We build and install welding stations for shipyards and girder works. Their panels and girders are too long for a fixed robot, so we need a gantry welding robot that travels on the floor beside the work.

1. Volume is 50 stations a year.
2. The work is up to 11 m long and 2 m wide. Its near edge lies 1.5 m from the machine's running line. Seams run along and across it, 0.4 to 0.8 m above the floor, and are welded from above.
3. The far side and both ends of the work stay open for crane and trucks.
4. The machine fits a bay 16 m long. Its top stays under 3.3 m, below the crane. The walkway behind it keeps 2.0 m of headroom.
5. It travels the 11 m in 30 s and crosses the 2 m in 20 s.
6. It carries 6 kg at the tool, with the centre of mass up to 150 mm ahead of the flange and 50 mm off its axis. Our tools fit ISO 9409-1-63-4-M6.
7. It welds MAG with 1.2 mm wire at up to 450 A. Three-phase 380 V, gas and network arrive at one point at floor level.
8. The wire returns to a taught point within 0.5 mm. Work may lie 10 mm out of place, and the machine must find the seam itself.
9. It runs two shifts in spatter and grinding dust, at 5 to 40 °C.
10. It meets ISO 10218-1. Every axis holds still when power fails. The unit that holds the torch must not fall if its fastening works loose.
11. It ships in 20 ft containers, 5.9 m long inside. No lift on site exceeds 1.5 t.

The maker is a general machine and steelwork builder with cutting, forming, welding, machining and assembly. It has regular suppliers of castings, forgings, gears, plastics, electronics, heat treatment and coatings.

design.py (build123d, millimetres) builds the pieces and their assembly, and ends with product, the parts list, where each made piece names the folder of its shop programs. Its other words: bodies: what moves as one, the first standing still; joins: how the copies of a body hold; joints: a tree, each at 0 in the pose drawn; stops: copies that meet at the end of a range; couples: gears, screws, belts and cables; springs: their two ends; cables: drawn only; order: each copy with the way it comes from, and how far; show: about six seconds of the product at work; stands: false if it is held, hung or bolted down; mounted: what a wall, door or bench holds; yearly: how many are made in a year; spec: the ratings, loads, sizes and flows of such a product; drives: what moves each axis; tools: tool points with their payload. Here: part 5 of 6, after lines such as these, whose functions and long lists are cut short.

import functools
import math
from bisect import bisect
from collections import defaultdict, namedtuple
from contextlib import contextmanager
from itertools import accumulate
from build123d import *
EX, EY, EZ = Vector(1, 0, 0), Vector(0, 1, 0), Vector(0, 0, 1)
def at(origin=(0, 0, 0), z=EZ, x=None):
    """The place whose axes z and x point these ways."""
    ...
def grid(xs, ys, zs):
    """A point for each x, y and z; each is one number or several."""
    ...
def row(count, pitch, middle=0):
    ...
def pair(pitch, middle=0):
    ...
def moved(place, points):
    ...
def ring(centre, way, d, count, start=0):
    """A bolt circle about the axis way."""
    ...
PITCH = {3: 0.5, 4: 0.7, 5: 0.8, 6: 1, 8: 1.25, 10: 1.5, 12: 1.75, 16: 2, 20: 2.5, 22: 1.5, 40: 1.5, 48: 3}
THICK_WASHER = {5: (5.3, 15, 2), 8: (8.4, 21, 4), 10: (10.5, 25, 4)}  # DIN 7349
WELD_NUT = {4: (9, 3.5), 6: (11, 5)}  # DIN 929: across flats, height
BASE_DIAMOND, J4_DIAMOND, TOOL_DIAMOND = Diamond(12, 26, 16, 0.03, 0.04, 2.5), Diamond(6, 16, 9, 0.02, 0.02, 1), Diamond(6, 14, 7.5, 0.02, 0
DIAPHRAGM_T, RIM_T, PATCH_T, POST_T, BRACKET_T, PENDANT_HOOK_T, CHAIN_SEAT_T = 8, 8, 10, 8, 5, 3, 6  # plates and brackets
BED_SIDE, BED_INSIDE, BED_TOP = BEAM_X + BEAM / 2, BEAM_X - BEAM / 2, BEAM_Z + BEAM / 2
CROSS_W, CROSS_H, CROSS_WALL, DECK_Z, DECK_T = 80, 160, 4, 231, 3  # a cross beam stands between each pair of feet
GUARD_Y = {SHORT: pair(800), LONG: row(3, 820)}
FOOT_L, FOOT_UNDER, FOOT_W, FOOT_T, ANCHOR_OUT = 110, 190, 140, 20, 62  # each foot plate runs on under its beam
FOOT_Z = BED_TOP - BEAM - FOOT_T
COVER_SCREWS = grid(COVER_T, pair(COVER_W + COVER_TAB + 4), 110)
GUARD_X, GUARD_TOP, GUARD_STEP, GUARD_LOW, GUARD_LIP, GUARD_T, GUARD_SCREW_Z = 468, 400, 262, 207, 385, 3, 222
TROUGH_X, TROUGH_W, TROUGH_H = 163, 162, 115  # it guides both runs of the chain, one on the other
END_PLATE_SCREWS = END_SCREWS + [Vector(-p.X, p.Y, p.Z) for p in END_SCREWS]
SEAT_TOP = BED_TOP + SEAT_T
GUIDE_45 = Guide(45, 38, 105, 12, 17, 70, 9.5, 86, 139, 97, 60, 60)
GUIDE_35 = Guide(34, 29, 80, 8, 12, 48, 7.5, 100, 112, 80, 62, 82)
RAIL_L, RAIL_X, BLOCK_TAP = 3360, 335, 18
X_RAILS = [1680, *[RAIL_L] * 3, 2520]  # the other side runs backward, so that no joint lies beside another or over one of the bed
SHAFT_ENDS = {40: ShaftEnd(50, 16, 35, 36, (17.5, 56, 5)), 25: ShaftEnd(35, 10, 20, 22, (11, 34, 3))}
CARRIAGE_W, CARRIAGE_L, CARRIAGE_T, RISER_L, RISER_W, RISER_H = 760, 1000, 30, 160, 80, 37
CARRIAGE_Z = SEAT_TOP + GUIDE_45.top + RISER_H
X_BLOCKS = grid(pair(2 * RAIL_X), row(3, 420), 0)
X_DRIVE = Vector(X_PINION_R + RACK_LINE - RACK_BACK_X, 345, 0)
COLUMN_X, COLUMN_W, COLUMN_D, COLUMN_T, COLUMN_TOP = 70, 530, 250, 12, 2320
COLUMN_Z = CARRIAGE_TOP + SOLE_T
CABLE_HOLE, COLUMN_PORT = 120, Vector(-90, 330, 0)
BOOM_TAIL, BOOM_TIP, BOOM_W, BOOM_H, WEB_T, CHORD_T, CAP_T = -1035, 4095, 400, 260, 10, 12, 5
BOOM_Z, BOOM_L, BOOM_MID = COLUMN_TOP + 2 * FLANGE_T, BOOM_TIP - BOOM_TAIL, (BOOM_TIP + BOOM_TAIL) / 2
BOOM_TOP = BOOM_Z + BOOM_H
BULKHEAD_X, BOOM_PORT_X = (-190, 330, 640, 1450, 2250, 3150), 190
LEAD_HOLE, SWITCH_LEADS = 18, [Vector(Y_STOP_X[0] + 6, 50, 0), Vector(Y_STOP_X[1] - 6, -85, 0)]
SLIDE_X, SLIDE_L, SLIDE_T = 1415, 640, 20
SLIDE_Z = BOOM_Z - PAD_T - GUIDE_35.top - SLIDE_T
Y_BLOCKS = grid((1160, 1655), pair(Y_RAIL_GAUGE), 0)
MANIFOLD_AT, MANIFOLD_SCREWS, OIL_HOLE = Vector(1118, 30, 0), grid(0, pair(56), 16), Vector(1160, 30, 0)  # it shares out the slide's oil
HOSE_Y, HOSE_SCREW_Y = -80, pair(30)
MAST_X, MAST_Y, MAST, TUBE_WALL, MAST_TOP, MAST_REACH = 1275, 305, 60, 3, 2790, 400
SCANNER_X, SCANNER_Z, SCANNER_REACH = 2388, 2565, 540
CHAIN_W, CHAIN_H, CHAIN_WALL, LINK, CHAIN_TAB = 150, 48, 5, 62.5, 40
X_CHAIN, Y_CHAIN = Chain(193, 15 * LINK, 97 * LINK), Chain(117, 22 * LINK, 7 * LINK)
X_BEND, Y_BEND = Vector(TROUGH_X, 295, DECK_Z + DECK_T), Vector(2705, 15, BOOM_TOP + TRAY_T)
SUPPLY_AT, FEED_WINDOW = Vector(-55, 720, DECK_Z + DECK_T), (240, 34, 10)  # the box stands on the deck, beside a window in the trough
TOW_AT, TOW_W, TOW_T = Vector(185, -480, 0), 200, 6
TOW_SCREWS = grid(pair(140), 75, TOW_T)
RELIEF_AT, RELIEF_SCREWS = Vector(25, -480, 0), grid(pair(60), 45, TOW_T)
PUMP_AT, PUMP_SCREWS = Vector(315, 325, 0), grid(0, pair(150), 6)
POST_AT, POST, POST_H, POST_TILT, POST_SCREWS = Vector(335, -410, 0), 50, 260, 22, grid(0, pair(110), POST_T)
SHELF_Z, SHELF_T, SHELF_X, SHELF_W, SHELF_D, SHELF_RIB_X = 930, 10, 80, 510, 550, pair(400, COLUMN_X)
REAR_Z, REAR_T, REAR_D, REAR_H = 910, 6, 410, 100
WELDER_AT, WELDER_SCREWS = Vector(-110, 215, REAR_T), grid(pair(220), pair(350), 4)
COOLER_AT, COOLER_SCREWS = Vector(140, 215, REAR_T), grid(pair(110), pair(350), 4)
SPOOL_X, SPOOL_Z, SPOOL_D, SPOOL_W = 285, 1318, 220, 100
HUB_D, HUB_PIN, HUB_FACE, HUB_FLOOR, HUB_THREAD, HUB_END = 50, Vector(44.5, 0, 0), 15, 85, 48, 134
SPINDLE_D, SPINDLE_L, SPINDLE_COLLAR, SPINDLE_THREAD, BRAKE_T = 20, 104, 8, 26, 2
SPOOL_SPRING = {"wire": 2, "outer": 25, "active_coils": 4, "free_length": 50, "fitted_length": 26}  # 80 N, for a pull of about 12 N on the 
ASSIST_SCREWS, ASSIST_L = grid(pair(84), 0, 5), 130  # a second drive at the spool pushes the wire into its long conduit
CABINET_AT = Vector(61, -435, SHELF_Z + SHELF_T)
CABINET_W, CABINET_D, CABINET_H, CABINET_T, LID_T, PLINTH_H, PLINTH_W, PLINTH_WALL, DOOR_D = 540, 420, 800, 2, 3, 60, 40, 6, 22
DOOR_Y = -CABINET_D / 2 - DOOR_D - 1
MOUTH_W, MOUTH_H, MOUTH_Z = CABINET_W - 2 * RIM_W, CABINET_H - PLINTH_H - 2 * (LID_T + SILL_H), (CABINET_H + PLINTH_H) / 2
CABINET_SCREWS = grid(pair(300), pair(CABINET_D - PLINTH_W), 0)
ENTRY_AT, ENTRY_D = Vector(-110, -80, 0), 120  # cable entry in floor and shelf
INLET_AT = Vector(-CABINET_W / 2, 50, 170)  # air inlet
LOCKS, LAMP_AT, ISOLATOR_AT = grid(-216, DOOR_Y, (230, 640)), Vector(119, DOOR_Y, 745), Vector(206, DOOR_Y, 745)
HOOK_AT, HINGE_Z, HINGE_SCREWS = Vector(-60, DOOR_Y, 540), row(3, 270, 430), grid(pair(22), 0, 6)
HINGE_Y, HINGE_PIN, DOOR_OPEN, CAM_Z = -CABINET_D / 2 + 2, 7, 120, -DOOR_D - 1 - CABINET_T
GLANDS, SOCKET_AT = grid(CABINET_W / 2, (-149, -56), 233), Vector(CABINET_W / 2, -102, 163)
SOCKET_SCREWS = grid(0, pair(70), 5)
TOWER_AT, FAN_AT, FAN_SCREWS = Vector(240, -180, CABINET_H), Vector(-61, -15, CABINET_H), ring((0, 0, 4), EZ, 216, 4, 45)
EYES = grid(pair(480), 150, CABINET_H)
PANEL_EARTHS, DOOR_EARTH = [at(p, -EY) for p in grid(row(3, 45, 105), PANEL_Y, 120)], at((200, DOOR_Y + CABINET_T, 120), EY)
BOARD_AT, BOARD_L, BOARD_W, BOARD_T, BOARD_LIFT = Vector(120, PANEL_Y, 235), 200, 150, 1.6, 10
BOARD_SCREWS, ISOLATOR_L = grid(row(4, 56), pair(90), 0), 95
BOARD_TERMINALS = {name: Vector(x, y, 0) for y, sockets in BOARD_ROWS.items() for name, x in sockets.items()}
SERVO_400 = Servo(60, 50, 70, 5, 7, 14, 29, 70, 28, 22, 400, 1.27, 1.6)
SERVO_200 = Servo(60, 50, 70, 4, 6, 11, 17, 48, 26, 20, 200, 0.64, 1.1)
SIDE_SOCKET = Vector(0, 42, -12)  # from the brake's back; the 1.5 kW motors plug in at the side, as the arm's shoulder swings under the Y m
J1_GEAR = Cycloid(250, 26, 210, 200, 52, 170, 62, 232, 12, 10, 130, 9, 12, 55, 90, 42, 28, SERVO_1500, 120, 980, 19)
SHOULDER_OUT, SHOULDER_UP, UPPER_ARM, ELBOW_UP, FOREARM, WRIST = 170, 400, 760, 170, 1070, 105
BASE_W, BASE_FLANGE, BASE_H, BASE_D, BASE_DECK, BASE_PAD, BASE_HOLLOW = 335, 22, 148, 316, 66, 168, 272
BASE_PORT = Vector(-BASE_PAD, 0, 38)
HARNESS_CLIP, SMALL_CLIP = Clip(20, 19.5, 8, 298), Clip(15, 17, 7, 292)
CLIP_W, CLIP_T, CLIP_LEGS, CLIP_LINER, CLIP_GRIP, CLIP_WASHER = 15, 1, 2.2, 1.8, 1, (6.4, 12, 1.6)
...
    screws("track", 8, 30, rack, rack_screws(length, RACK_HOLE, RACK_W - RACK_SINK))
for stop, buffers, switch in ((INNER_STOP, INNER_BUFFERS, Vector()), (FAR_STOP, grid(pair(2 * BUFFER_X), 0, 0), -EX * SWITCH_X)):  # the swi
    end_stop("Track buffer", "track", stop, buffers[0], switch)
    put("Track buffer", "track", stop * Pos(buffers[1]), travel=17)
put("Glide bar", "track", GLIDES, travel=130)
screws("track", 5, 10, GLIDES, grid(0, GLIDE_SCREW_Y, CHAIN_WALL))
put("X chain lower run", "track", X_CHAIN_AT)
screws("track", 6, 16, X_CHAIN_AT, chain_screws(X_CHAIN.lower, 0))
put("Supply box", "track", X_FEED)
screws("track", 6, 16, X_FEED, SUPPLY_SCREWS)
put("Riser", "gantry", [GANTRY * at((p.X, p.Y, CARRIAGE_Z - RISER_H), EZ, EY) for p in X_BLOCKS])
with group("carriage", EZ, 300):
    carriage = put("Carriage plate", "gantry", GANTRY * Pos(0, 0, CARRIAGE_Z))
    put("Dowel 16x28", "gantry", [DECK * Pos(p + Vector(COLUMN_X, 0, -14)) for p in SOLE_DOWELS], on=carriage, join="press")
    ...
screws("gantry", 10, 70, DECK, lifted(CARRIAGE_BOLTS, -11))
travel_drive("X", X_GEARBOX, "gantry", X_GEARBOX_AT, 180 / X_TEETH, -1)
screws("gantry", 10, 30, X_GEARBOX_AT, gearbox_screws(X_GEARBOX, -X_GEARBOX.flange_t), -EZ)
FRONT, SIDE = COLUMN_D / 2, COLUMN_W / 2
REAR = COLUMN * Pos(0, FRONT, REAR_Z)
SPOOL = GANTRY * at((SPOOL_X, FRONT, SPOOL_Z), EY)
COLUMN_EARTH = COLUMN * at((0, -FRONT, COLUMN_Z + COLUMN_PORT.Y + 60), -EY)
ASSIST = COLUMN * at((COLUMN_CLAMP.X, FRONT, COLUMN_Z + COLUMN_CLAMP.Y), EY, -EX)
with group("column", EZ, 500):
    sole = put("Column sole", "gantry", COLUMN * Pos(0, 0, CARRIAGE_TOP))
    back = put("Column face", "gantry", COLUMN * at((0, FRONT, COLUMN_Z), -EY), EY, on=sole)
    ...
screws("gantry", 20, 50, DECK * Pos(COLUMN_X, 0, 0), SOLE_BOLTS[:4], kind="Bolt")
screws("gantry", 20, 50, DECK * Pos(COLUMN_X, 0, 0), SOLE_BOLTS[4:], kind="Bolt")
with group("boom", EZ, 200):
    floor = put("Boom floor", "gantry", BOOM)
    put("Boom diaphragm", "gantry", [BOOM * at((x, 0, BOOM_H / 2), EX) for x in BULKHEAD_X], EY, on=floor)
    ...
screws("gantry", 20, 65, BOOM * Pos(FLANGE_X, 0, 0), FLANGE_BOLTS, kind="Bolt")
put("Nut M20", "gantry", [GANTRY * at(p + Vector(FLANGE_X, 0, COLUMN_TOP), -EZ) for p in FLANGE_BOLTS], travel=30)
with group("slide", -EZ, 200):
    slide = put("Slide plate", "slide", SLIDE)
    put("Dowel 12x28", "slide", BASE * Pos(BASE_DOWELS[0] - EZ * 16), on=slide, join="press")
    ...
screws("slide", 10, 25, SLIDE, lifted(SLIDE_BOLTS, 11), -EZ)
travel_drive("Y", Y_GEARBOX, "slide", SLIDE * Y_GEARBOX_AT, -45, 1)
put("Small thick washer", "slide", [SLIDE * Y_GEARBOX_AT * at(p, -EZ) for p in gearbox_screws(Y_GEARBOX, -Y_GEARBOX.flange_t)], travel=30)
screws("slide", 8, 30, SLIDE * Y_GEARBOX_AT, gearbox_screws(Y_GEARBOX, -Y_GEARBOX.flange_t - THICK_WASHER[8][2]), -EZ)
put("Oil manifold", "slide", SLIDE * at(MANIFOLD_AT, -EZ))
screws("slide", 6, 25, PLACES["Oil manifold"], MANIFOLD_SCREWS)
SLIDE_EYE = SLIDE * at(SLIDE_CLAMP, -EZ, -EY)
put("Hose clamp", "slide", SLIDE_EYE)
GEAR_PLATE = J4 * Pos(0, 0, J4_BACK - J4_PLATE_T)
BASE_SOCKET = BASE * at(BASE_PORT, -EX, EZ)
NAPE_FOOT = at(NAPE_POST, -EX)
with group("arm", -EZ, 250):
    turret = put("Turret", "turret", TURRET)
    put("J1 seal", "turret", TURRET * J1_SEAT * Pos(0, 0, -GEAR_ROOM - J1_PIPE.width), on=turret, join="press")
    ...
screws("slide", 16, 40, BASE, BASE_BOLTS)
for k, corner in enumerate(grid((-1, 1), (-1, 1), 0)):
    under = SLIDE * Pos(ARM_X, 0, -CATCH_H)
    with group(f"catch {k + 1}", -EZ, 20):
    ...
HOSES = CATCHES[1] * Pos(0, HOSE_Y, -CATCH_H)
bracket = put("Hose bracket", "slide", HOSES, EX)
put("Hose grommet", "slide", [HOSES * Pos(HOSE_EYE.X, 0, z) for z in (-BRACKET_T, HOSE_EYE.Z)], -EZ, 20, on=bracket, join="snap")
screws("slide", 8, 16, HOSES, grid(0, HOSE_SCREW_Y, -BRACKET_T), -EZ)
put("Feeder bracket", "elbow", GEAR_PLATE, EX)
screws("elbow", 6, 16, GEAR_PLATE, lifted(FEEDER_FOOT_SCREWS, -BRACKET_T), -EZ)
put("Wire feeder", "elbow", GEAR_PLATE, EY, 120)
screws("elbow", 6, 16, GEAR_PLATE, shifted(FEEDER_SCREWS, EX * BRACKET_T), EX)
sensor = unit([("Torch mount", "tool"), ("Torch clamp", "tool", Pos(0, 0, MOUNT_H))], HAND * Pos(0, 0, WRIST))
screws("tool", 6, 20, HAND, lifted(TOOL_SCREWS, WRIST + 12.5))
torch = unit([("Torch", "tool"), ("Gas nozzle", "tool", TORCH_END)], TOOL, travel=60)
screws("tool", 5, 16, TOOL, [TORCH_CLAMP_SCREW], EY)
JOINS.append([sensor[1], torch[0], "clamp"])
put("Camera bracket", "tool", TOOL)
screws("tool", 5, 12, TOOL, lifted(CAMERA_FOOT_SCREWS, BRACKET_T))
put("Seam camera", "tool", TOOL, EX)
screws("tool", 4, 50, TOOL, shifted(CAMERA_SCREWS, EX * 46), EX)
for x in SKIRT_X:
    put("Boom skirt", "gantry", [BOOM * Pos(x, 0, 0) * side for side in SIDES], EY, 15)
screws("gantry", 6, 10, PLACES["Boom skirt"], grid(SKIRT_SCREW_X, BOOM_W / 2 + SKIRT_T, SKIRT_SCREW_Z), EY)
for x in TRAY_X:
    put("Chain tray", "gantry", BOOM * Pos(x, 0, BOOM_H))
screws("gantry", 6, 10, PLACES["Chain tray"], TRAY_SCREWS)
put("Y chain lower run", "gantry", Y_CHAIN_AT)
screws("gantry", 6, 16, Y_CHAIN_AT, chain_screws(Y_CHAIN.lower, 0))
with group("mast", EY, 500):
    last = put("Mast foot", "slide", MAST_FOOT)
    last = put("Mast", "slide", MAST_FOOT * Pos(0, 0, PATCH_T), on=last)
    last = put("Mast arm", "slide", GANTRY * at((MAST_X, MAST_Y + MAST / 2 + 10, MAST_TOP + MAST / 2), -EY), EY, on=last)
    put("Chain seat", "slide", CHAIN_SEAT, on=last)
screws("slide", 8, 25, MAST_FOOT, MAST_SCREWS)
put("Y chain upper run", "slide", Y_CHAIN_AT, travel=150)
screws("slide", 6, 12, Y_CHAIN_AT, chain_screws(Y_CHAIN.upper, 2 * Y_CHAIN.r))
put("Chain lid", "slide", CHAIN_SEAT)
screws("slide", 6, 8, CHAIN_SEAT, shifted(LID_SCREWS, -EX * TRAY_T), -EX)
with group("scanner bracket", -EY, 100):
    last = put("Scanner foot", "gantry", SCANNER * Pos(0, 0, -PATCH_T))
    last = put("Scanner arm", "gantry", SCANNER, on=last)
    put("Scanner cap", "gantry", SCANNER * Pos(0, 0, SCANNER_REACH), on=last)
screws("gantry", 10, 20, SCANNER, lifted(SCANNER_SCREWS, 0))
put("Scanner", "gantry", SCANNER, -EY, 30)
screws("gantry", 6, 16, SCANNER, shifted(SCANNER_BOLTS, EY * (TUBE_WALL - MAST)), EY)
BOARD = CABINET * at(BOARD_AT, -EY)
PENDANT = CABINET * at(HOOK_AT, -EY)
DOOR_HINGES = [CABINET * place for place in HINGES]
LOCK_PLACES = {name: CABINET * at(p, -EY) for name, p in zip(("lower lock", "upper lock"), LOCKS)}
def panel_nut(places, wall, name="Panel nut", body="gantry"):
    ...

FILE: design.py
with group("cabinet", -EY, 600):
    floor = put("Cabinet floor", "gantry", CABINET * Pos(0, 0, PLINTH_H))
    put("Plinth front", "gantry", [CABINET * Pos(0, y, PLINTH_H / 2) for y in pair(CABINET_D - PLINTH_W)], -EZ, on=floor)
    put("Plinth side", "gantry", [CABINET * at((x, 0, PLINTH_H / 2), x=EY) for x in pair(CABINET_W - PLINTH_W)], -EZ, on=floor)
    shell = put("Cabinet shell", "gantry", CABINET, on=floor)
    weld_nuts("gantry", 4, shell, DOOR_HINGES, HINGE_SCREWS[1:], CABINET_T, EZ * CABINET_H)
    weld_nuts("gantry", 4, shell, [CABINET * at(SOCKET_AT, EX)], SOCKET_SCREWS, CABINET_T, EZ * CABINET_H)
    panel = put("Mounting panel", "gantry", CABINET, travel=CABINET_H, on=shell)
    put("Earth stud", "gantry", [CABINET * place for place in PANEL_EARTHS], travel=420, on=panel)
    roof = put("Cabinet roof", "gantry", CABINET * Pos(0, 0, CABINET_H - LID_T), on=shell)
    for turn, edge in ((0, floor), (180, roof)):
        put("Cabinet sill", "gantry", CABINET * Pos(0, 0, MOUTH_Z) * Rot(0, turn, 0) * Pos(0, 0, -MOUTH_H / 2), -EY, on=edge)
    weld_nuts("gantry", 4, roof, [CABINET * Pos(FAN_AT)], FAN_SCREWS, LID_T, -EY * CABINET_D)
    put("Filter mat", "gantry", CABINET * at(INLET_AT + EX * CABINET_T, EX), travel=40, on=shell, join="glue")
    then_out(-EY * CABINET_D)
    put("Entry grommet", "gantry", CABINET * Pos(ENTRY_AT + EZ * PLINTH_H), -EZ, on=floor, join="snap")
    put("Lifting eye", "gantry", [CABINET * Pos(p) for p in EYES])
    panel_nut(PLACES["Lifting eye"], LID_T, "Nut M8")
    one_by_one(CABINET, EX, -100, -EY * 600)
    for name, module in MODULES.items():
        put(name, "gantry", [CABINET * at(p, -EY) for p in module.places], travel=420)
        screws("gantry", 4, 8, PLACES[name], module_screws(module))
    put("Standoff", "gantry", [BOARD * Pos(p) for p in BOARD_SCREWS], travel=20)
    put("Safety board", "gantry", BOARD * Pos(0, 0, BOARD_LIFT), travel=420)
    screws("gantry", 3, 6, BOARD, lifted(BOARD_SCREWS, BOARD_LIFT + BOARD_T))
    put("Roof fan", "gantry", CABINET * Pos(FAN_AT))
    screws("gantry", 4, 12, PLACES["Roof fan"], FAN_SCREWS)
    tiers = [(f"Tower lamp {colour}", "gantry", TOWER_AXIS * Pos(0, 0, TOWER_STEM + k * TOWER_TIER)) for k, colour in enumerate(("green", "amber", "red"))]
    unit([("Tower lamp", "gantry"), *tiers], CABINET * Pos(TOWER_AT))
    panel_nut(PLACES["Tower lamp"], LID_T)
    then_out(-EX * 100, -EY * 400)
    put("Gland", "gantry", [*[CABINET * at(p, EX) for p in GLANDS], CABINET * at(PENDANT_GLAND, -EX)])
    panel_nut(PLACES["Gland"], CABINET_T)
    put("Connector", "gantry", CABINET * at(SOCKET_AT, EX))
    screws("gantry", 4, 12, CABINET * at(SOCKET_AT, EX), SOCKET_SCREWS)
    with group("door", EX, 12):
        door = put("Cabinet door", "door", CABINET)
        weld_nuts("door", 4, door, DOOR_HINGES, HINGE_SCREWS[:1], CABINET_T, EY * 60)
        weld_nuts("door", 4, door, [PENDANT], HOOK_SCREWS, CABINET_T)
        put("Earth stud", "door", CABINET * DOOR_EARTH, on=door)
        put("Door gasket", "door", CABINET * at((0, DOOR_Y + CABINET_T, MOUTH_Z), EY), on=door, join="glue")
        for name, place in LOCK_PLACES.items():
            lock = unit([("Door lock", "door"), ("Lock spindle", name)], place)
            panel_nut([place], CABINET_T, body="door")
            put("Lock cam", name, place, -EZ)
            screws(name, 6, 10, place, grid(0, 0, CAM_Z - 3), -EZ)
            hinge(name, "door", name, place, range=[0, 90], holds_by=lock)
        put("Door lamp", "door", CABINET * at(LAMP_AT, -EY))
        panel_nut(PLACES["Door lamp"], CABINET_T, body="door")
        unit([("Isolator handle", "door"), ("Isolator knob", "door")], CABINET * at(ISOLATOR_AT, -EY))
        panel_nut(PLACES["Isolator handle"], CABINET_T, "Isolator", "door")
        hook = put("Pendant hook", "door", PENDANT)
        screws("door", 4, 10, PENDANT, HOOK_SCREWS)
    then_out(-EY * 200)  # the cams go behind the rim
    for place in DOOR_HINGES:
        unit([("Hinge leaf", "gantry"), ("Hinge wing", "door")], place)
    screws("door", 4, 12, DOOR_HINGES, HINGE_SCREWS[:1])
    screws("gantry", 4, 12, DOOR_HINGES, HINGE_SCREWS[1:])
    hinge("door", "gantry", "door", DOOR_HINGES[1] * at((0, 0, HINGE_PIN), EY), range=[0, DOOR_OPEN], after=dict.fromkeys(LOCK_PLACES, 90))
screws("gantry", 6, 16, CABINET, lifted(CABINET_SCREWS, -SHELF_T), -EZ)
pendant = unit([("Pendant", "door"), ("Pendant screen", "door"), ("Stop button", "door", Pos(48, 33, 75))], PENDANT, EY, 15)
then_out(-EY * 100)
JOINS.append([pendant[0], hook[0], "rests"])

# On the carriage and behind the column
put("Welder", "gantry", REAR * Pos(WELDER_AT), EY, 420)
screws("gantry", 6, 10, PLACES["Welder"], WELDER_SCREWS)
put("Cooler", "gantry", REAR * Pos(COOLER_AT), EY, 420)
screws("gantry", 6, 10, PLACES["Cooler"], COOLER_SCREWS)
then_out(EZ * 180, EY * 700)
brake = put("Spool brake", "gantry", SPOOL * Pos(0, 0, SPINDLE_COLLAR), travel=140) + put("Spool hub", "spool", SPOOL, travel=140)
SPRING_FOOT = SPOOL * Pos(0, 0, HUB_FLOOR + 3)
SPRING_HEAD = SPRING_FOOT * Pos(0, 0, SPOOL_SPRING["fitted_length"])
put("Spring seat", "spool", SPOOL * Pos(0, 0, HUB_FLOOR))
put("Spool spring", "gantry", SPRING_FOOT)
put("Thick washer", "gantry", SPRING_HEAD)
put("Self-locking nut", "gantry", SPRING_HEAD * Pos(0, 0, THICK_WASHER[10][2]))
put("Wire spool", "spool", SPOOL * Pos(0, 0, HUB_FACE), travel=130)
put("Spool retainer", "spool", SPOOL * Pos(0, 0, HUB_FACE + SPOOL_W))
hinge("spool", "gantry", "spool", SPOOL * Pos(0, 0, SPOOL_W / 2), holds_by=brake)
put("Assist drive", "gantry", ASSIST)
screws("gantry", 6, 16, ASSIST, ASSIST_SCREWS)
put("Oil pump", "gantry", DECK * Pos(PUMP_AT))
screws("gantry", 6, 16, PLACES["Oil pump"], PUMP_SCREWS)
CLEANER = DECK * Pos(POST_AT + EZ * POST_T) * POST_TOP * Pos(0, 0, POST_T)
with group("cleaner post", EX, 150):
    last = put("Post foot", "gantry", DECK * Pos(POST_AT))
    last = put("Cleaner post", "gantry", DECK * Pos(POST_AT + EZ * POST_T), on=last)
    put("Post head", "gantry", CLEANER * Pos(0, 0, -POST_T), on=last)
screws("gantry", 8, 20, DECK * Pos(POST_AT), POST_SCREWS)
with group("torch cleaner", direction(CLEANER, EX), 150):
    put("Cleaner frame", "gantry", CLEANER)
    put("Cleaner motor", "gantry", CLEANER, -EY, 120)
    put("Cleaner clamp", "gantry", CLEANER, -EY, 120)
    screws("gantry", 6, 35, CLEANER, REAMER_SCREWS + CLAMP_SCREWS, EY)
    put("Wire cutter", "gantry", CLEANER, EX)
    screws("gantry", 6, 20, CLEANER, CUTTER_SCREWS, EY)
screws("gantry", 8, 20, CLEANER, lifted(CLEANER_SCREWS, -POST_T), -EZ)
put("Cable bracket", "gantry", DECK * Pos(RELIEF_AT))
screws("gantry", 8, 16, PLACES["Cable bracket"], RELIEF_SCREWS)
put("Tow bracket", "gantry", DECK * Pos(TOW_AT))
screws("gantry", 8, 16, PLACES["Tow bracket"], TOW_SCREWS)
put("X chain upper run", "gantry", X_CHAIN_AT, travel=150)
screws("gantry", 6, 12, X_CHAIN_AT, chain_screws(X_CHAIN.upper, 2 * X_CHAIN.r))

# Guards and covers
for length, half in HALVES:
    put(f"{KIND[length]} guard", "track", half, EX, 120)
    screws("track", 6, 10, half, grid(BED_SIDE + GUARD_T, GUARD_Y[length], GUARD_SCREW_Z), EX)
put("Near end plate", "track", ENDS[0])
put("Far end plate", "track", ENDS[1])
screws("track", 6, 12, ENDS, END_PLATE_SCREWS)
put("Foot cover", "track", FEET, EX, 150)
screws("track", 6, 10, FEET, COVER_SCREWS, EX)


# ---------------------------------------------------------------- Cables and hoses

CABLES, ENTRY_CABLES = [], []
BLACK, SERVO_CABLE, GREY_CABLE, RED_HOSE, BLUE_HOSE, GAS_HOSE = "black rubber", "#d8641a plastic", "#6d7075 plastic", "#6e1a26 plastic", "#24589c plastic", "#c8453c plastic"
EARTH_WIRE, OIL_LINE = "#9ab82a plastic", "#d9cf9a plastic"
FLOOR, ENTRY_PLACE = Pos(), CABINET * Pos(ENTRY_AT)


def cable(d, finish, *runs, radius=None, first=None):
    """runs: (body, place, corners); each corner is rounded, as far as its legs allow; the first may have a radius of its own."""
    bodies, corners = zip(*[(body, p) for body, place, points in runs for p in moved(place, points)])
    legs = [b - a for a, b in zip(corners, corners[1:])]
    radii = [first or radius or 5 * d, *[radius or 5 * d] * len(legs)]
    wanted = [0, *[r * math.tan(math.radians(a.get_angle(b)) / 2) for r, a, b in zip(radii, legs, legs[1:])], 0]
    room = [min(1, leg.length / (a + b)) if a + b else 1 for leg, a, b in zip(legs, wanted, wanted[1:])]
    back = [w * min(a, b) for w, a, b in zip(wanted, [1, *room], [*room, 1])]
    through = []
    for k, leg in enumerate(legs):
        way = leg.normalized()
        ends = [[bodies[k], numbers(corners[k] + way * back[k]), numbers(way)], [bodies[k + 1], numbers(corners[k + 1] - way * back[k + 1]), numbers(way)]]
        through += ends if leg.length - back[k] - back[k + 1] > d / 2 else ends[-1:] if k else ends[:1]
    CABLES.append({"d": d, "finish": finish, "through": through})
    ENTRY_CABLES.extend((Vector(points[0]), d) for body, place, points in runs if place is ENTRY_PLACE)


def plugged(axis, clear=50):
    """The last run to a motor's socket."""
    return (*MOTORS[axis], [(0, 0, -clear), (0, 0, 0)])


def in_clip(clip, d, angle):
    """A cable's place in a bundle, which is a little thicker than the clip's liner is wide."""
    return EX.rotate(Axis.Z, angle) * (clip.d + CLIP_GRIP - d) / 2


def track_chain(lane):
    """From the supply box through the track's chain onto the carriage."""
    low, r = CHAIN_H / 2, X_CHAIN.r
    bend = [(-r / math.cos(math.pi / 8) * math.sin(a), -lane, low + r - r / math.cos(math.pi / 8) * math.cos(a)) for a in row(4, math.pi / 4, math.pi / 2)]
    return [("track", X_FEED, [(70, lane, low), (TROUGH_X - SUPPLY_AT.X + lane, lane, low)]), ("track", X_CHAIN_AT, [(X_CHAIN.lower, -lane, low)]), ("gantry", X_CHAIN_AT, [*bend, *grid((X_CHAIN.upper, X_CHAIN.upper + 150), -lane, low + 2 * r)])]


PORT = Vector(COLUMN_X + COLUMN_PORT.X, 0, COLUMN_Z + COLUMN_PORT.Y)
BOOM_AXIS = BOOM_Z + BOOM_H / 2
# The welding lead and the arm's trunk each run as twin cables, thin enough for the bend of the boom's chain
WELD_D, TRUNK_D, TWIN_PITCH = 15, 14, 16
TRUNK_LANES, Y_SERVO_LANE, WELD_LANE, CONDUIT_LANE, WELD_SLOT = (-27, -42), -15, -2, 56, 69


def up_the_column(across, lane, side=0):
    return ("gantry", GANTRY, [PORT + Vector(across, lane, 0), (COLUMN_X + side, lane, SHELF_Z + 40), (COLUMN_X + side, lane, BOOM_Z + 60)])


def boom_chain(lane, layer=0, slot=None):
    """From inside the boom through its chain, and down the mast. Outside the chain the second of twin cables lies a layer aside; inside it has a slot of its own."""
    low, r, turn = Y_BEND.Z + CHAIN_H / 2, Y_CHAIN.r, MAST_X + 5 + 0.6 * lane
    port, fixed, behind = BOOM_PORT_X - 20, Y_BEND.X - Y_CHAIN.lower, MAST_Y + 90 + layer
    rise = [*grid(port - layer, lane, (BOOM_AXIS + 50, low + layer)), (fixed - 400, slot, low + layer), (fixed - 200, slot, low)] if slot else grid(port, lane, (BOOM_AXIS + 50, low))
    slot = slot or lane
    bend = [(Y_BEND.X + r / math.cos(math.pi / 8) * math.sin(a), slot, low + r - r / math.cos(math.pi / 8) * math.cos(a)) for a in row(4, math.pi / 4, math.pi / 2)]
    return [("gantry", GANTRY, [*rise, (fixed, slot, low)]),
            ("slide", GANTRY, [*bend, (turn, slot, low + 2 * r + layer / 2), (turn, behind, low + 2 * r + 2 * layer), (turn, behind, SLIDE_Z - (BASE_PORT.Z if lane in TRUNK_LANES else 150 - lane))])]


def terminal(name, number=0, upper=False, across=0):
    module = MODULES[name]
    return module.places[number] + Vector(across, -module.d - 8, 0.325 * module.h * (1 if upper else -1))


def forward(p, y):
    return Vector(p.X, y, p.Z)


def carrier(p):
    """The body of a terminal in the cabinet."""
    return "door" if p.Y < -130 else "gantry"


def wire(d, a, b, y, finish=GREY_CABLE):
    """A cable in the cabinet from one terminal to another, which runs in the plane y."""
    cable(d, finish, (carrier(a), CABINET, [a, forward(a, y)]), (carrier(b), CABINET, [forward(b, y), b]))


def board_terminal(name):
    return BOARD_AT + Vector(BOARD_TERMINALS[name].X, -BOARD_LIFT - BOARD_T, BOARD_TERMINALS[name].Y)


def out_of_cabinet(start, across, lane):
    """From a terminal down through the entry, and in at the column's port."""
    return [("gantry", CABINET, [start, forward(start, ENTRY_AT.Y + lane)]), ("gantry", ENTRY_PLACE, [(across, lane, 110), (across, lane, -80)]), ("gantry", GANTRY, [PORT + Vector(across, -220, lane)])]


def from_the_rear(socket, across, lane):
    """From the welder or the cooler, round their shelf to the column's rear port."""
    out = FRONT + REAR_D + 70
    return ("gantry", GANTRY, [socket, forward(socket, out), (socket.X, out, PORT.Z + lane), PORT + Vector(across, 220, lane)])


def backward(runs):
    return [(body, place, points[::-1]) for body, place, points in runs[::-1]]


# Track chain: both mains cables, welding return, network, the stop circuit of cell and track, air
WELDER_FRONT, COOLER_FRONT = [Vector(COLUMN_X, FRONT + 155, REAR_Z) + p for p in (WELDER_AT, COOLER_AT)]
ISOLATOR_BACK = ISOLATOR_AT + EY * (CABINET_T + ISOLATOR_L)
WELDER_OUT, MAINS_OUT, WELDER_IN, MAINS_IN = shifted(grid(pair(26), 0, pair(26)), ISOLATOR_BACK)
for d, lane, gland, end, y in ((13, 50, GLANDS[1], MAINS_IN, -70), (7, 36, GLANDS[0], terminal("Motion computer", across=15), -40)):
    outside = CABINET_W / 2 + 78
    cable(d, BLACK, *track_chain(lane), ("gantry", CABINET, [(lane + 110, -30, -170), (outside, lane - 200, -150), (outside, gland.Y, 110), (outside, gland.Y, gland.Z), gland - EX * 60]),
          (carrier(end), CABINET, [forward(end, y), end]), radius=X_CHAIN.r if d > 10 else 60)
cable(18, BLACK, *track_chain(-54), ("gantry", ENTRY_PLACE, [(14, 42, -140), (14, 42, 170)]), ("door", CABINET, [forward(WELDER_IN, -20), WELDER_IN]), radius=X_CHAIN.r)
cable(18, BLACK, *out_of_cabinet(terminal("Contactor", 2), -30, -34), *backward([from_the_rear(WELDER_FRONT + EZ * 40, -30, -34)]))
cable(22, BLACK, *track_chain(-30), ("gantry", GANTRY, [PORT + Vector(-8, -230, -36)]), *backward([from_the_rear(WELDER_FRONT + Vector(-67.5, 8, 390), -8, -36)]), radius=X_CHAIN.r)
cable(9, GREY_CABLE, *track_chain(8), ("gantry", ENTRY_PLACE, grid(42, 0, (-140, PLINTH_H + 6, 150))), ("gantry", CABINET, [forward(board_terminal("Cell"), -40), board_terminal("Cell")]), radius=X_CHAIN.r)
cable(6, BLUE_HOSE, *track_chain(24), ("gantry", CLEANER, [(-90, -40, 28), (-45, -40, 28)]), radius=X_CHAIN.r)
NEAR_LEAD, FAR_LEAD, LEAD_Z = PLACES["Limit switch"][0].position + Vector(0, 6, -19), PLACES["Limit switch"][1].position + Vector(10, -6, 0), DECK_Z + 6
for lead, inward in ((grid(NEAR_LEAD.X, NEAR_LEAD.Y, (NEAR_LEAD.Z, LEAD_Z)), 1), ([FAR_LEAD, *grid(-220, FAR_LEAD.Y, (FAR_LEAD.Z, LEAD_Z)), (SUPPLY_AT.X + 45, FAR_LEAD.Y - 30, LEAD_Z)], -1)):
    cable(5, BLACK, ("track", FLOOR, lead), ("track", X_FEED, [(45, -190 * inward, 3), (45, -130 * inward, 20), (45, -85 * inward, 20)]))

# Servo cables of the two travels
cable(10, SERVO_CABLE, *out_of_cabinet(terminal("Large servo drive", 0), -28, 20), ("gantry", GANTRY, [PORT + Vector(-28, 150, 20), PORT + Vector(-28, X_DRIVE.Y, -8)]), plugged("X", 56))
cable(8, BLACK, *out_of_cabinet(terminal("Large servo drive", 1), -12, 20), up_the_column(-12, Y_SERVO_LANE), *boom_chain(Y_SERVO_LANE), plugged("Y", 200), radius=70)

# The arm's six servo cables: to the cabinet's socket, as two trunks to the base, and on through the arm
BESIDE_TORCH = 14.5  # the wrist's two cables in the J4 pipe
HOOD = CABINET_AT + SOCKET_AT + Vector(30, 0, -29)
for lane, aside, layer in zip(TRUNK_LANES, pair(TWIN_PITCH), (TWIN_PITCH, 0)):
    cable(TRUNK_D, BLACK, ("gantry", GANTRY, [*grid(HOOD.X, HOOD.Y + aside, (HOOD.Z, 790)), PORT + Vector(25 + aside, aside - 480, 10)]), up_the_column(25 + aside, lane), *boom_chain(lane, layer),
          ("slide", BASE_SOCKET, grid(0, aside, (MAST_Y + 90 + layer - BASE_PAD, 55))), radius=70)
ARM_DRIVES = [("Large servo drive", 2), ("Large servo drive", 3), *[("Small servo drive", k) for k in range(4)]]
HARNESS_LAY, RETURN_LAY, LOOP_Z = (173, 97, 240, 30, 292, 338), (160, 265, 72, 353), 533  # each cable's angle in the clips; the top of their fixed loop
J1_PLUG_ROOM = 55
MOTOR_LOOPS = [[(-J1_GEAR.offset, 0, LOOP_Z), (-J1_GEAR.offset, -SIDE_SOCKET.Y - J1_PLUG_ROOM, 420)], [(0, 110, LOOP_Z)]]
RETURN_AT, = moved(NAPE_FOOT, [clip_eye(SMALL_CLIP) + EZ * SHORT_POST])

for k, (drive, pin) in enumerate(zip(ARM_DRIVES, ring((0, 0, 0), EZ, 22, 6, 60))):
    axis, d, lane = f"J{k + 1}", 8 if k < 2 else 7 if k < 4 else 6, 8 * k - 28
    start, inside = terminal(*drive), SOCKET_AT + Vector(0, pin.X, pin.Y)
    cable(d, SERVO_CABLE, ("gantry", CABINET, [start, forward(start, inside.Y), (start.X, inside.Y, inside.Z), inside]))
    lay = in_clip(HARNESS_CLIP, d, HARNESS_LAY[k])
    runs = [("slide", BASE, [BASE_PORT + Vector(0, lay.Y, -lay.X), lay + EZ * (BASE_PORT.Z - lay.X)])]
    if k < 2:
        runs += [("turret", TURRET, [lay + EZ * LOOP_Z, *MOTOR_LOOPS[k]]), plugged(axis, 100 if k else J1_PLUG_ROOM)]
    else:
        back = in_clip(SMALL_CLIP, d, RETURN_LAY[k - 2])
        runs += [("turret", TURRET, [lay + EZ * (LOOP_Z + lay.Y), *grid(RETURN_AT.X + back.X, RETURN_AT.Y + back.Y, (LOOP_Z - back.Y, 298 - back.Y)), (back.X - 50, -135, 285 - back.Y), (lane + 40, -225, 300)]),
                 ("upper arm", UPPER, [(-10, lane, 225), (-10, lane, 150), (UPPER_ARM - 160, lane, 150), (UPPER_ARM + 10, lane, 134), (UPPER_ARM + 30, lane, 178), (UPPER_ARM + 112, lane, 178), (UPPER_ARM + 112, lane, 60)])]
    if k == 2:
        runs += [("elbow", ELBOW, [(-100, 130, 30)]), plugged(axis, 45)]
    if k == 3:
        runs += [plugged(axis, 75)]
    if k > 3:
        side = 1 if k == 5 else -1
        holder, y = FORE * MOTOR_PLUGS[side], -side * (FORK_FACE - 8 - PLUG_H)
        runs += [("elbow", ELBOW, [(-60, BESIDE_TORCH * side, 106), (50, BESIDE_TORCH * side, 112), (66, BESIDE_TORCH * side, ELBOW_UP)]),
                 ("forearm", FORE, [(ROOT + 50, BESIDE_TORCH * side, 0), (350, 24 * side, 24 * side), (420, 0, 36 * side), (490, -24 * side, 24 * side), (560, y, PLUG_Z)]),  # half a turn of slack
                 ("forearm", holder, [(-PLUG_L / 2, 0, PLUG_H)])]
        cable(d, BLACK, ("forearm", holder, [(PLUG_L / 2, 0, PLUG_H)]), plugged(axis, 22))
    cable(d, BLACK, *runs, first=HARNESS_BEND + lay.X)

# Dress pack: welding current, water out and back, gas, the control cable of feeder and seam camera, and the crash sensor's loop.
# It hangs in a bight from the slide's bracket, which is the slack for J1 and J2; the bight behind the elbow is that for J3
BIGHT = [Vector(55, 0, -170), Vector(120, -150, -400), Vector(125, -170, -680), Vector(115, 0, -680), Vector(62, -60, -300)]
WELDER_LUGS, FEEDER_LUGS = shifted(grid(pair(TWIN_PITCH, 67.5), 8, 390), WELDER_FRONT), shifted(grid(0, pair(TWIN_PITCH), 0), FEEDER_STUD)
for d, finish, lane, source, eye, belly, end, *second in (
        (WELD_D, BLACK, WELD_LANE, [from_the_rear(WELDER_LUGS[1], TWIN_PITCH, 0)], (-9, -7.7), (-200, -190, 211), FEEDER_LUGS[1]),
        (WELD_D, BLACK, WELD_LANE, [from_the_rear(WELDER_LUGS[0], 0, 0)], (-9, 7.7), (-200, -190, 189), FEEDER_LUGS[0], TWIN_PITCH, WELD_SLOT),
        (8, RED_HOSE, 11, [from_the_rear(COOLER_FRONT + Vector(-40, 8, 120), 30, 0)], (8, -12), (-210, -220, 240), (-16, 30, -270)),
        (8, BLUE_HOSE, 20, [from_the_rear(COOLER_FRONT + Vector(40, 8, 120), 40, 0)], (15, 0), (-205, -295, 240), (0, 36, -270)),
        (6, GAS_HOSE, 28, [from_the_rear(WELDER_FRONT + Vector(100, 0, 300), 22, 20)], (9, 11), (-220, -205, 270), (16, 36, -270)),
        (7, BLACK, 35, out_of_cabinet(terminal("Motion computer", across=-15), 0, 20), (-2, 17), (-170, -170, 170), (-16, -24, -270)),
        (5, BLACK, 42, out_of_cabinet(board_terminal("Crash sensor"), 33, 20), (-2, -17), (-180, -180, 185), (-18, -10, -270))):
    layer, slot = second or (0, None)
    cable(d, finish, *source, up_the_column(lane - layer, lane, -layer), *boom_chain(lane, layer, slot),
          ("slide", HOSES, [(HOSE_EYE.X + lane, MAST_Y + 90 + layer - HOSE_Y, lane - 50 - 2 * layer), *grid(HOSE_EYE.X + eye[0], (200, eye[1]), 75 - layer), *shifted(BIGHT[:2], eye)]),
          ("turret", HOSES, [BIGHT[2] + Vector(*eye, eye[1]), BIGHT[3] + Vector(eye[0], -eye[1], eye[1])]), ("upper arm", HOSES, [BIGHT[4] + Vector(eye[0], -eye[1], eye[1])]),
          ("upper arm", UPPER, [p + Vector(x, eye[1], CLAMP_EYE + eye[0]) for p, x in zip(ARM_CLAMPS, pair(140))]), ("elbow", ELBOW, [belly, Vector(belly) + Vector(-170, 50, 170)]),
          ("elbow", GEAR_PLATE, [Vector(end) - EZ * 190, end]), radius=70)
(*_, IN_TRAY), (*_, TO_MAST) = boom_chain(CONDUIT_LANE)
cable(1.2, "copper", ("gantry", SPOOL, [(15 - SPOOL_D / 2, 0, CLAMP_EYE)]), ("gantry", ASSIST, [(0, -ASSIST_L / 2, CLAMP_EYE)]))  # the wire
cable(9, BLACK, ("gantry", ASSIST, [(0, ASSIST_L / 2, CLAMP_EYE), (0, 200, CLAMP_EYE)]),
      ("gantry", GANTRY, [(40, 320, COLUMN_TOP - 120), (40, 320, BOOM_TOP + 260), (420, CONDUIT_LANE, BOOM_TOP + 160), *lifted([Vector(800, CONDUIT_LANE), Vector(IN_TRAY[-1])], Y_BEND.Z + CHAIN_H / 2)]),
      ("slide", GANTRY, [*TO_MAST[:4], *lifted([Vector(MAST_X + 90, CONDUIT_LANE), Vector(MAST_X + 10, CONDUIT_LANE), Vector(MAST_X - 215, MAST_Y + 150)], TO_MAST[4][2]), (MAST_X - 200, MAST_Y + 150, SLIDE_Z - 140)]),
      ("slide", SLIDE_EYE, [(-110, 0, CLAMP_EYE), (190, 0, CLAMP_EYE)]), ("slide", GANTRY, [(1130, -290, 1060)]), ("turret", GANTRY, [(1235, 30, 735)]), ("upper arm", GANTRY, [(1470, 350, 690)]),
      ("elbow", GEAR_PLATE, [(-60, 430, -500), (0, 0, -500), (0, 0, -290)]), radius=300)  # roller conduit for the wire, into the feeder's inlet
TORCH_LOOP = [Vector(625, 0, 0), Vector(800, 0, -92), (FORE.inverse() * HAND * Pos(0, 0, -135)).position]
TORCH_SLACK = [(ROOT + 55, 0, 0), (350, -20, 29), (420, -35, 0), (490, -25, -25), (560, 0, -30)]  # half a turn between the wrist motors' cables, for the ends of J5
cable(20, BLACK, ("elbow", GEAR_PLATE, [(0, 0, -55)]), ("forearm", FORE, TORCH_SLACK + TORCH_LOOP[:2]), ("wrist", FORE, TORCH_LOOP[2:]), ("tool", TOOL, [(0, 0, -16)]), radius=70)  # torch cable
cable(38, BLACK, ("forearm", FORE, [TORCH_LOOP[1] + (p - TORCH_LOOP[1]) * 0.65 for p in TORCH_LOOP]), radius=120)  # its sleeve against spatter; the ribs are left off
WRIST_COIL = [p + EX * (3.5 * k - 24) for k, p in enumerate(2 * ring((0, 110, 92), EX, 128, 4, 45))]  # the slack for J5 and J6
for d, aside, end in ((8, 0, ("tool", TOOL, [(85, 50, 30), (85, 50, 84)])), (4, 7, ("tool", HAND, [MOUNT_SOCKET + EZ * WRIST]))):  # seam camera and crash sensor
    cable(d, BLACK, ("elbow", GEAR_PLATE, [(-28, 35, -110 - aside), (-60 - aside, 70, -90 - aside), (-95 - aside, 65, 60)]),
          ("forearm", FORE, [(260, -112 - aside, 35), (385, -68 - aside, -48), (585, -25 - aside, -78), (900, 60 + aside, -95)]),
          ("wrist", HAND, [(aside - 24, 90, -60), (aside - 24, 155, 0), *shifted(WRIST_COIL, EX * aside)]),
          ("tool", HAND, [(aside, 150, 170), (0, 90, WRIST + MOUNT_SOCKET.Z) if aside else (40, 75, 130)]), end, radius=150)

# Sensors on the boom, oil pump and cooler
cable(6, BLACK, *out_of_cabinet(terminal("Motion computer"), 10, 20), up_the_column(0, 0, 30), ("gantry", GANTRY, [(200, 0, BOOM_AXIS - 20), (SCANNER_X, 0, BOOM_AXIS), (SCANNER_X, -BOOM_W / 2 - 30, BOOM_AXIS)]))
for k, (switch, (x, y, _)) in enumerate(zip(PLACES["Limit switch"][2:], SWITCH_LEADS)):
    end = (GANTRY.inverse() * switch).position
    cable(5, BLACK, *out_of_cabinet(board_terminal(f"End switch {k + 1}"), 18 + 7 * k, 20), up_the_column(0, 10 + 7 * k, 30),
          ("gantry", GANTRY, [(200, 10 + 7 * k, BOOM_AXIS - 20), (x, 10 + 7 * k, BOOM_AXIS - 20), (x, y, BOOM_Z + 50), (x, y, end.Z), (x, end.Y + math.copysign(10, y), end.Z)]))
cable(5, BLACK, *out_of_cabinet(board_terminal("Oil pump"), 20, -20), ("gantry", GANTRY, [PORT + Vector(20, 220, -20)]), ("gantry", DECK, [PUMP_AT + Vector(-160, 0, 60), PUMP_AT + Vector(-52, 0, 60)]))
cable(8, BLACK, ("gantry", GANTRY, [WELDER_FRONT + Vector(135, -100, 230), COOLER_FRONT + Vector(-40, -100, 230), COOLER_FRONT + Vector(-40, -100, 160)]))

# The welder's enable loop and its lead to the assist drive; the computer's leads to the welder and to the cleaner's valves
cable(5, GREY_CABLE, *out_of_cabinet(board_terminal("Welder"), 30, -20), *backward([from_the_rear(WELDER_FRONT + Vector(-115, 0, 300), 30, -20)]))
cable(6, BLACK, ("gantry", GANTRY, [WELDER_FRONT + Vector(100, -100, 520), WELDER_FRONT + Vector(100, -100, 660)]), ("gantry", ASSIST, [(110, 0, 60), (32, 0, 60)]))
cable(6, BLACK, *out_of_cabinet(terminal("Motion computer", across=-8), 8, -20), *backward([from_the_rear(WELDER_FRONT + Vector(-100, 0, 300), 8, -20)]))
cable(5, BLACK, *out_of_cabinet(terminal("Motion computer", across=8), -4, -20)[:2], ("gantry", CLEANER, [(-110, 20, 28), (-45, 20, 28)]))

# Oil: from the pump to the carriage's blocks and pinion, and through the boom's chain to the slide's
X_OILER, Y_OILER = [place * Pos(0, 0, 4) for place in PLACES["Pinion oiler"]]
X_OILED = [p + Vector(-math.copysign(0.925 * GUIDE_45.w, p.X), 60, SEAT_TOP + 55) for p in X_BLOCKS] + [(GANTRY.inverse() * X_OILER).position + EX * 9]
for k, end in enumerate(X_OILED):
    x, before, under = 200 + 6 * k, end - EX * math.copysign(30 if k < len(X_BLOCKS) else 95, end.X), CARRIAGE_Z - 6
    cable(4, OIL_LINE, ("gantry", DECK, [PUMP_AT + Vector(-52, 40 - 6 * k, 20), (x, PUMP_AT.Y + 40 - 6 * k, 20), (x, CARRIAGE_L / 2 + 18, 20)]),
          ("gantry", GANTRY, [(x, CARRIAGE_L / 2 + 18, under), (x, end.Y, under), (before.X, end.Y, under), before, end]))
MANIFOLD = PLACES["Oil manifold"][0]
cable(4, OIL_LINE, ("gantry", DECK, [PUMP_AT + Vector(-52, -20, 40), PUMP_AT + Vector(-160, -20, 40)]), ("gantry", GANTRY, [PORT + Vector(0, 220, 49)]), up_the_column(0, 49), *boom_chain(49),
      ("slide", MANIFOLD, [(0, -200, 60), (0, -80, 8), (0, -35, 8)]), radius=70)
Y_OILED = [p + Vector(-48, -math.copysign(0.925 * GUIDE_35.w, p.Y), SLIDE_T + 8) for p in Y_BLOCKS] + [(SLIDE.inverse() * Y_OILER).position + EY * 9]
for end, y, way in zip(Y_OILED, row(5, 9, MANIFOLD_AT.Y), ring(OIL_HOLE, EZ, 12, 5)):
    cable(4, OIL_LINE, ("slide", SLIDE, [(MANIFOLD_AT.X + 10, y, -10), way - EZ * 10, way + EZ * end.Z, (end.X, way.Y, end.Z), end]), radius=14)

# The pendant's cable hangs in coils from its hook; the red loop is the gas line to the welder's valve
cable(8, BLACK, ("door", PENDANT, [(-65, -165, 52)]),
      ("door", CABINET, [(-135, -295, 45), (-215, -325, -400), (-130, -320, -505), (8, -275, -490), (12, -260, -300), (-185, -262, -25), (-90, -257, 110), (-140, -257, 470), (-105, -257, 560), (-10, -257, 560), (135, -257, 505), (160, -249, 260), (20, -249, 170),
                           (-115, -249, 270), (-140, -249, 480), (-105, -249, 560), (-10, -249, 560), (125, -249, 470), (125, -241, 340), (-10, -241, 320), (-150, -241, 450), (-115, -241, 560), (0, -241, 560), (115, -241, 635), (215, -241, 530), (110, -241, 430),
                           (-120, -241, 380), (-130, -250, 60)]),
      ("gantry", CABINET, [(-340, -250, 40), (-345, -149, 233), PENDANT_GLAND + EX * 80, forward(board_terminal("Pendant"), 20), board_terminal("Pendant")]), radius=200)
cable(8, GAS_HOSE, *track_chain(-8), ("gantry", CABINET, [(-10, -60, -200), (-50, -262, -115), (-85, -275, 100), (-170, -275, -50), (-365, -265, -150), (-500, -225, -60), (-475, -175, 165), (-330, -100, 250), (-310, 400, 250)]),
      ("gantry", GANTRY, [WELDER_FRONT + Vector(-215, -200, 300), WELDER_FRONT + Vector(-135, -200, 300)]), radius=X_CHAIN.r)

# In the cabinet
wire(12, MAINS_OUT, terminal("Circuit breaker", upper=True), -85, BLACK)
wire(18, WELDER_OUT, terminal("Contactor", 2, True), -55, BLACK)
wire(12, terminal("Circuit breaker"), terminal("Mains filter", upper=True), -10, BLACK)
DATA_PAIR = PENDANT_GLAND + EZ * 6  # it branches off the pendant's cable behind the gland
cable(5, GREY_CABLE, ("gantry", CABINET, [DATA_PAIR + EX * 10, DATA_PAIR + EX * 50, forward(terminal("Motion computer", upper=True, across=9), -100), terminal("Motion computer", upper=True, across=9)]))
wire(12, terminal("Mains filter"), terminal("Contactor", 0, True), 15, BLACK)
wire(12, terminal("Contactor", 0), terminal("Contactor", 1, True), 35, BLACK)
wire(12, terminal("Contactor", 1, across=9), terminal("Small breaker"), 20, BLACK)


def along_the_drives(upper, across):
    return [*[terminal("Small servo drive", k, upper, across) for k in (3, 2, 1, 0)], *[terminal("Large servo drive", k, upper, across) for k in range(4)]]


# From drive to drive: mains of the large and of the small ones, DC link, network, 24 V for their control, and brakes with safe torque off
for d, finish, out, stations in (
        (12, BLACK, 45, [terminal("Contactor", 1, across=-4), *along_the_drives(True, 0)[4:]]),
        (9, BLACK, 32, [terminal("Small breaker", upper=True), *along_the_drives(True, 0)[:4]]),
        (9, BLACK, 32, [*along_the_drives(False, 22)[4:], terminal("Braking resistor", upper=True)]),
        (5, "#3c9a48 plastic", 58, [terminal("Motion computer", upper=True), *along_the_drives(True, 12)]),
        (6, GREY_CABLE, 66, [terminal("Power supply", across=12), *along_the_drives(True, -12)]),
        (8, "#e8c21a plastic", 45, [board_terminal("Brakes"), *along_the_drives(False, -12)])):
    for a, b in zip(stations, stations[1:]):
        wire(d, a, b, min(a.Y, b.Y, 5) - out, finish)
wire(9, terminal("Mains filter", across=-13), terminal("Power supply", upper=True), -95, BLACK)
wire(7, terminal("Power supply"), board_terminal("24 V in"), 15)
wire(5, terminal("Power supply", across=-12), terminal("Motion computer", upper=True, across=18), -5)
wire(5, board_terminal("Computer"), terminal("Motion computer", upper=True, across=-18), -20)
wire(10, board_terminal("Controller inputs"), terminal("Safety controller"), 10)
wire(8, board_terminal("Controller outputs"), terminal("Safety controller", upper=True), 20)
for k in range(3):
    wire(5, board_terminal(f"Contactor {k + 1}"), terminal("Contactor", k, True, 13), 10 * k - 8)
wire(4, board_terminal("Door lamp"), LAMP_AT + EY * 40, -125)
for end, name in ((TOWER_AT - EZ * 12, "Tower lamp"), (FAN_AT + Vector(0, -30, 166), "Fan")):
    cable(5, GREY_CABLE, ("gantry", CABINET, [board_terminal(name), forward(board_terminal(name), -120), (end.X, -120, 620), (end.X, end.Y, 690), end]))

# Earth: the track at the supply box; the panel from the mains cable's core at the main switch; from the panel, door and column
MAIN_LUG, TO_DOOR, TO_COLUMN, DOOR_LUG = [moved(stud, [EARTH_LUG])[0] for stud in (*PANEL_EARTHS, DOOR_EARTH)]
cable(5, EARTH_WIRE, ("track", X_FEED, [(-44, 85, 30)]), ("track", TRACK_EARTH, [EARTH_LUG + EZ * 24, EARTH_LUG]))
wire(5, ISOLATOR_BACK, MAIN_LUG, -110, EARTH_WIRE)
DOOR_BIGHT = grid(20, (-20, -150), 85)  # the door's lead is fine-stranded, and hangs in a bight over the floor as slack for the door's swing
cable(5, EARTH_WIRE, ("gantry", CABINET, [TO_DOOR, forward(TO_DOOR, 90), *DOOR_BIGHT]), ("door", CABINET, [forward(DOOR_LUG, DOOR_BIGHT[-1].Y), DOOR_LUG]), radius=50)
cable(5, EARTH_WIRE, *out_of_cabinet(TO_COLUMN, -16, -20)[:2], ("gantry", COLUMN_EARTH, [EARTH_LUG + EZ * 60, EARTH_LUG]))


# ---------------------------------------------------------------- Pieces

YELLOW, RED, CREAM, ORANGE, SLATE, GREY = "#e5a00d paint", "#e0382a paint", "#ddd5b4 paint", "#e8481e paint", "#262b33 paint", "#77797c paint"
S235, S355, ALUMINIUM = "mild steel S235", "structural steel S355", "aluminium 6061-T6"


def made(material, finish, *names, **more):
    return {name: {"folder": name.lower().replace(" ", "_"), "material": material, "finish": finish, **more} for name in names}


def bought(what, material, finish, kg, threads=(), **more):
    return {"bought": what, "material": material, "finish": finish, "grams": round(1000 * kg, 1), **({"threads": list(threads)} if threads else {}), **more}


def tapped(points, way, d, depth, male=False):
    return [{"male": male, "d": d, "pitch": PITCH[d], "from": numbers(p), "to": numbers(Vector(p) - way * depth)} for p in points]


def shank(d, length):
    return tapped([(0, 0, 0)], EZ, d, length, True)

def servo_pieces(servo):
    name, what = f"Servo {servo.watts} W", f"AC servo motor {servo.frame} frame, {servo.watts} W, {servo.torque} N m at 3000 rpm, with 24 V brake and absolute encoder"
    if servo is not SERVO_200:  # the others' shafts stand in a grease room
        what += ", oil seal at the shaft"
    centre = tapped([EZ * servo.reach], EZ, J4_END_SCREW, J4_END_THREAD) if servo is SERVO_400 else ()
    return {f"{name} stator": bought(what, "steel", "black paint", 0.6 * servo.kg), f"{name} rotor": bought(what, "steel", "bright steel", 0.22 * servo.kg, centre),
            f"{name} brake": bought(what, "steel", "black paint", 0.14 * servo.kg), f"{name} encoder": bought(what, "aluminium", "black paint", 0.04 * servo.kg)}


def input_gear_piece(what, servo, d):
    kg = math.pi / 4 * (d ** 2 - servo.shaft ** 2) * (servo.reach - 8) * 7.85e-6
    return bought(what, "alloy steel", "bright steel", kg, tapped([gear_set_screw(d)], -EX, 4, (d - servo.shaft) / 2))


def gearbox_pieces(axis, box):
    what = f"planetary gearbox {box.d}, two stages, {box.ratio} to 1, {box.torque} N m, shaft {box.shaft} on taper roller bearings for {box.radial} kN radial"
    threads = tapped(moved(motor_seat(box), motor_screws(box.servo)), -EZ, box.servo.screw, 18)
    end = SHAFT_ENDS[box.shaft]
    inner, outer, t = end.washer
    return {f"{axis} gearbox case": bought(what, "steel", "blackened steel", 0.6 * box.kg, threads),
            f"{axis} gearbox output": bought(what, "alloy steel", "bright steel", 0.38 * box.kg, tapped([EZ * box.reach], EZ, end.bolt, end.thread)),
            f"{axis} pinion washer": bought(f"washer DIN 440, {inner} x {outer} x {t}", "steel", "zinc steel", math.pi / 4 * (outer ** 2 - inner ** 2) * t * 7.85e-6),
            f"{axis} input gear": input_gear_piece(what, box.servo, box.sun)}


def cycloid_pieces(axis, gear):
    what = f"cycloidal reducer {gear.d}, two stages, {gear.ratio} to 1, {gear.torque} N m, with angular contact bearings and lip seal"
    return {f"{axis} reducer case": bought(what, "alloy steel", ORANGE, 0.42 * gear.kg),
            f"{axis} reducer output": bought(what, "alloy steel", "ground steel", 0.57 * gear.kg, tapped(output_screws(gear, gear.out_h), EZ, gear.out_screw, 2 * gear.out_screw)),
            f"{axis} input gear": input_gear_piece(what, gear.servo, gear.sleeve), f"{axis} O-ring": bought(f"O-ring {gear.spigot - 4} x 2, NBR", "rubber NBR", "black rubber", 0.002)}


J4_UNIT, J5_UNIT, J6_UNIT = "strain wave reducer, hollow unit 40, 50 to 1, 137 N m, bore 46", "strain wave reducer, flat unit 20, 80 to 1, 24 N m", "strain wave reducer, flat unit 20, 50 to 1, 17 N m"
X_GUIDE, Y_GUIDE, RACK_SET = "profile rail and carriage 45, standard, in matched lengths, 77.6 kN", "profile rail and carriage 35, flanged, 3360 long, 49.5 kN", "rack and pinion set, module 3, hardened and ground"
X_CARRIER, Y_CARRIER = "cable carrier 150 x 48, closed, bend radius 193", "cable carrier 150 x 48, closed, bend radius 117"
TORCH, TOWER, CLEANING = "water-cooled MIG torch 500 A, long 22 degree neck", "tower lamp 24 V 3 W, three tiers, folding foot", "pneumatic torch cleaning station, "
TEACH, ISOLATOR, LOCK = "teach pendant 24 V with touch screen, mode switch, reset, and two-channel enabling switch and emergency stop", "main switch, six poles, 400 V 40 A", "quarter-turn cabinet lock 22, with detent"
MITRE, CROSSED_ROLLER = f"mitre gear, module 1.5, 36 teeth, hardened, of a lapped pair with {MITRE_BACKLASH} backlash", "crossed roller bearing 40 x 65 x 10, split outer ring, 10.6 kN"
SEALED_BEARING, CRASH_SENSOR = "deep groove ball bearing 61809-2RS, 45 x 58 x 7, sealed", "torch collision sensor 24 V with insulating flange, trips at 12 N m, one opening contact"

PIECES = {
    **made(S355, CREAM, "Short beam", "Long beam", "Cross beam", "Inner stop"),
    **made(S235, CREAM, "Short rail seat", "Long rail seat", "Short deck", "Long deck", "Short trough", "Long trough", "Feed trough", "Foot plate", "Foot gusset", "Joint plate", "Foot cover", "Lifting hook", "Splice plate", "Chain tray", "Hose bracket"),
    **made(S235, RED, "Short guard", "Long guard", "Track stop", "Near end plate", "Far end plate", "Boom skirt", "Chain lid"),
    **made(S355, YELLOW, "Column sole", "Column face", "Column side", "Column diaphragm", "Head cheek", "Head flange", "Foot rib", "Head rib", "Boom rib",
           "Boom web", "Boom floor", "Boom roof", "Boom diaphragm", "Tail stay"),
    **made(S235, YELLOW, "Carriage plate", "Riser", "Drive plate", "Drive spacer", "Stop dog", "Tow bracket", "Cleaner post", "Post foot", "Post head", "Head rim", "Shelf rib", "Rear rib", "Cabinet shelf", "Rear shelf",
           "Boom cap", "Ballast end", "Ballast side", "Ballast lid", "Ballast weight", "Rail pad", "Rack pad", "Slide stop", "Scanner foot", "Scanner arm", "Scanner cap",
           "Slide plate", "Catch plate", "Catch lug", "Mast foot", "Mast", "Mast arm", "Chain seat"),
    **made(S235, SLATE, "Plinth front", "Plinth side", "Cabinet floor", "Cabinet roof", "Cabinet shell", "Cabinet sill", "Pendant hook"),
    **made(S235, YELLOW, "Spool spindle", threads=tapped([EZ * HUB_END], EZ, 10, SPINDLE_THREAD, True)),
    **made("spring steel", "zinc steel", "Spool spring"),
    **made(S355, SLATE, "Feeder bracket", "Camera bracket"),
    **made(S235, ORANGE, "Cabinet door"),
    **made(S355, "black paint", "Catch post"),
    **made(S235, GREY, "Cable bracket", "Mounting panel"),
    **made(S235, "blackened steel", "Motor plate"),
    **made("stainless steel 304", "stainless steel", "J1 pipe", "J4 pipe", "J6 pipe"),
    **made("ductile iron", ORANGE, "Arm base", "Turret", "Upper arm"),
    **made("aluminium A356", ORANGE, "Elbow", "Forearm"),
    **made(ALUMINIUM, ORANGE, "Gear plate", "Forearm disc", "Left belt cover", "Right belt cover"),
    **made(ALUMINIUM, "black anodised aluminium", "Wrist housing", "Wrist cap"),
    **made(ALUMINIUM, "aluminium", "Centring ring"),
    **made("alloy steel 42CrMo4", "bright steel", "J4 wheel", "J4 pinion"),
    **made("alloy steel 42CrMo4", "bright steel", "Hollow shaft", threads=tapped([EZ * J6_THREAD[1]], EZ, J6_BEARING[0], J6_THREAD[1] - J6_THREAD[0], True)),
    **made("PA12", ORANGE, "Motor cover"),
    **made("FR4", "green plastic", "Safety board"),
    **{name: {"bought": name.replace("Screw", "ISO4762").replace("Bolt", "ISO4017").replace("Nut", "ISO4032").replace("Dowel", "ISO2338")} for name in PLACES if name.startswith(("Screw M", "Bolt M", "Nut M", "Dowel"))},
    **{f"Diamond pin {pin.d}x{pin.length}": bought(f"diamond locating pin {pin.d} r6 x {pin.length}, head {pin.d - pin.play:g}, hardened and ground", "steel", "ground steel", kg)
       for pin, kg in ((BASE_DIAMOND, 0.019), (J4_DIAMOND, 0.0028), (TOOL_DIAMOND, 0.0024))},
    "Set screw": {"bought": "ISO4026 M4x5"},
    "Locking screw": {"bought": "ISO4026 M4x8"},
    "Access plug": {"bought": "ISO4026 M5x5"},
    "Grease plug": {"bought": "ISO4026 M8x8"},
    "Thick washer": bought("thick washer DIN 7349, 10.5 x 25 x 4", "steel", "zinc steel", 0.013),
    "Shaft end washer": bought("thick washer DIN 7349, 5.3 x 15 x 2", "steel", "zinc steel", 0.0024),
    "Small thick washer": bought("thick washer DIN 7349, 8.4 x 21 x 4", "steel", "zinc steel", 0.009),
    **{f"Weld nut M{size}": bought(f"weld nut DIN 929 M{size}", "steel", "bright steel", kg, tapped([(0, 0, 0)], -EZ, size, WELD_NUT[size][1])) for size, kg in ((4, 0.0016), (6, 0.003))},
    "Anchor": bought("levelling anchor M20 with plate and lower nut", "steel", "zinc steel", 2.1, tapped([(0, 0, FOOT_Z + FOOT_T + 30)], EZ, 20, FOOT_T + 30, True)),
    "Track buffer": bought("cellular polyurethane buffer 63 x 63, 190 J, on a steel stud M10", "steel and polyurethane", "black plastic", 0.2, shank(10, 15)),
    "Slide buffer": bought("polyurethane buffer 30 x 30 on a steel stud M8", "steel and polyurethane", "black plastic", 0.04, shank(8, 12)),
    "Limit switch": bought("ultrasonic limit switch 24 V, block form, settable from 20 to 150 mm", "zinc", "#2a5fa8 paint", 0.05),
    "X rail": bought(X_GUIDE, "bearing steel", "dark steel", 35),
    **{f"X rail {length}": bought(X_GUIDE, "bearing steel", "dark steel", 35 * length / RAIL_L) for length in (X_RAILS[0], X_RAILS[-1])},
    "X block": bought(X_GUIDE, "bearing steel", "ground steel", 2.7, tapped(block_screws(GUIDE_45, GUIDE_45.top), EZ, 10, BLOCK_TAP)),
    "Y rail": bought(Y_GUIDE, "bearing steel", "blackened steel", 21),
    "Y block": bought(Y_GUIDE, "bearing steel", "ground steel", 1.56, tapped(block_screws(GUIDE_35, GUIDE_35.top), EZ, 10, BLOCK_TAP)),
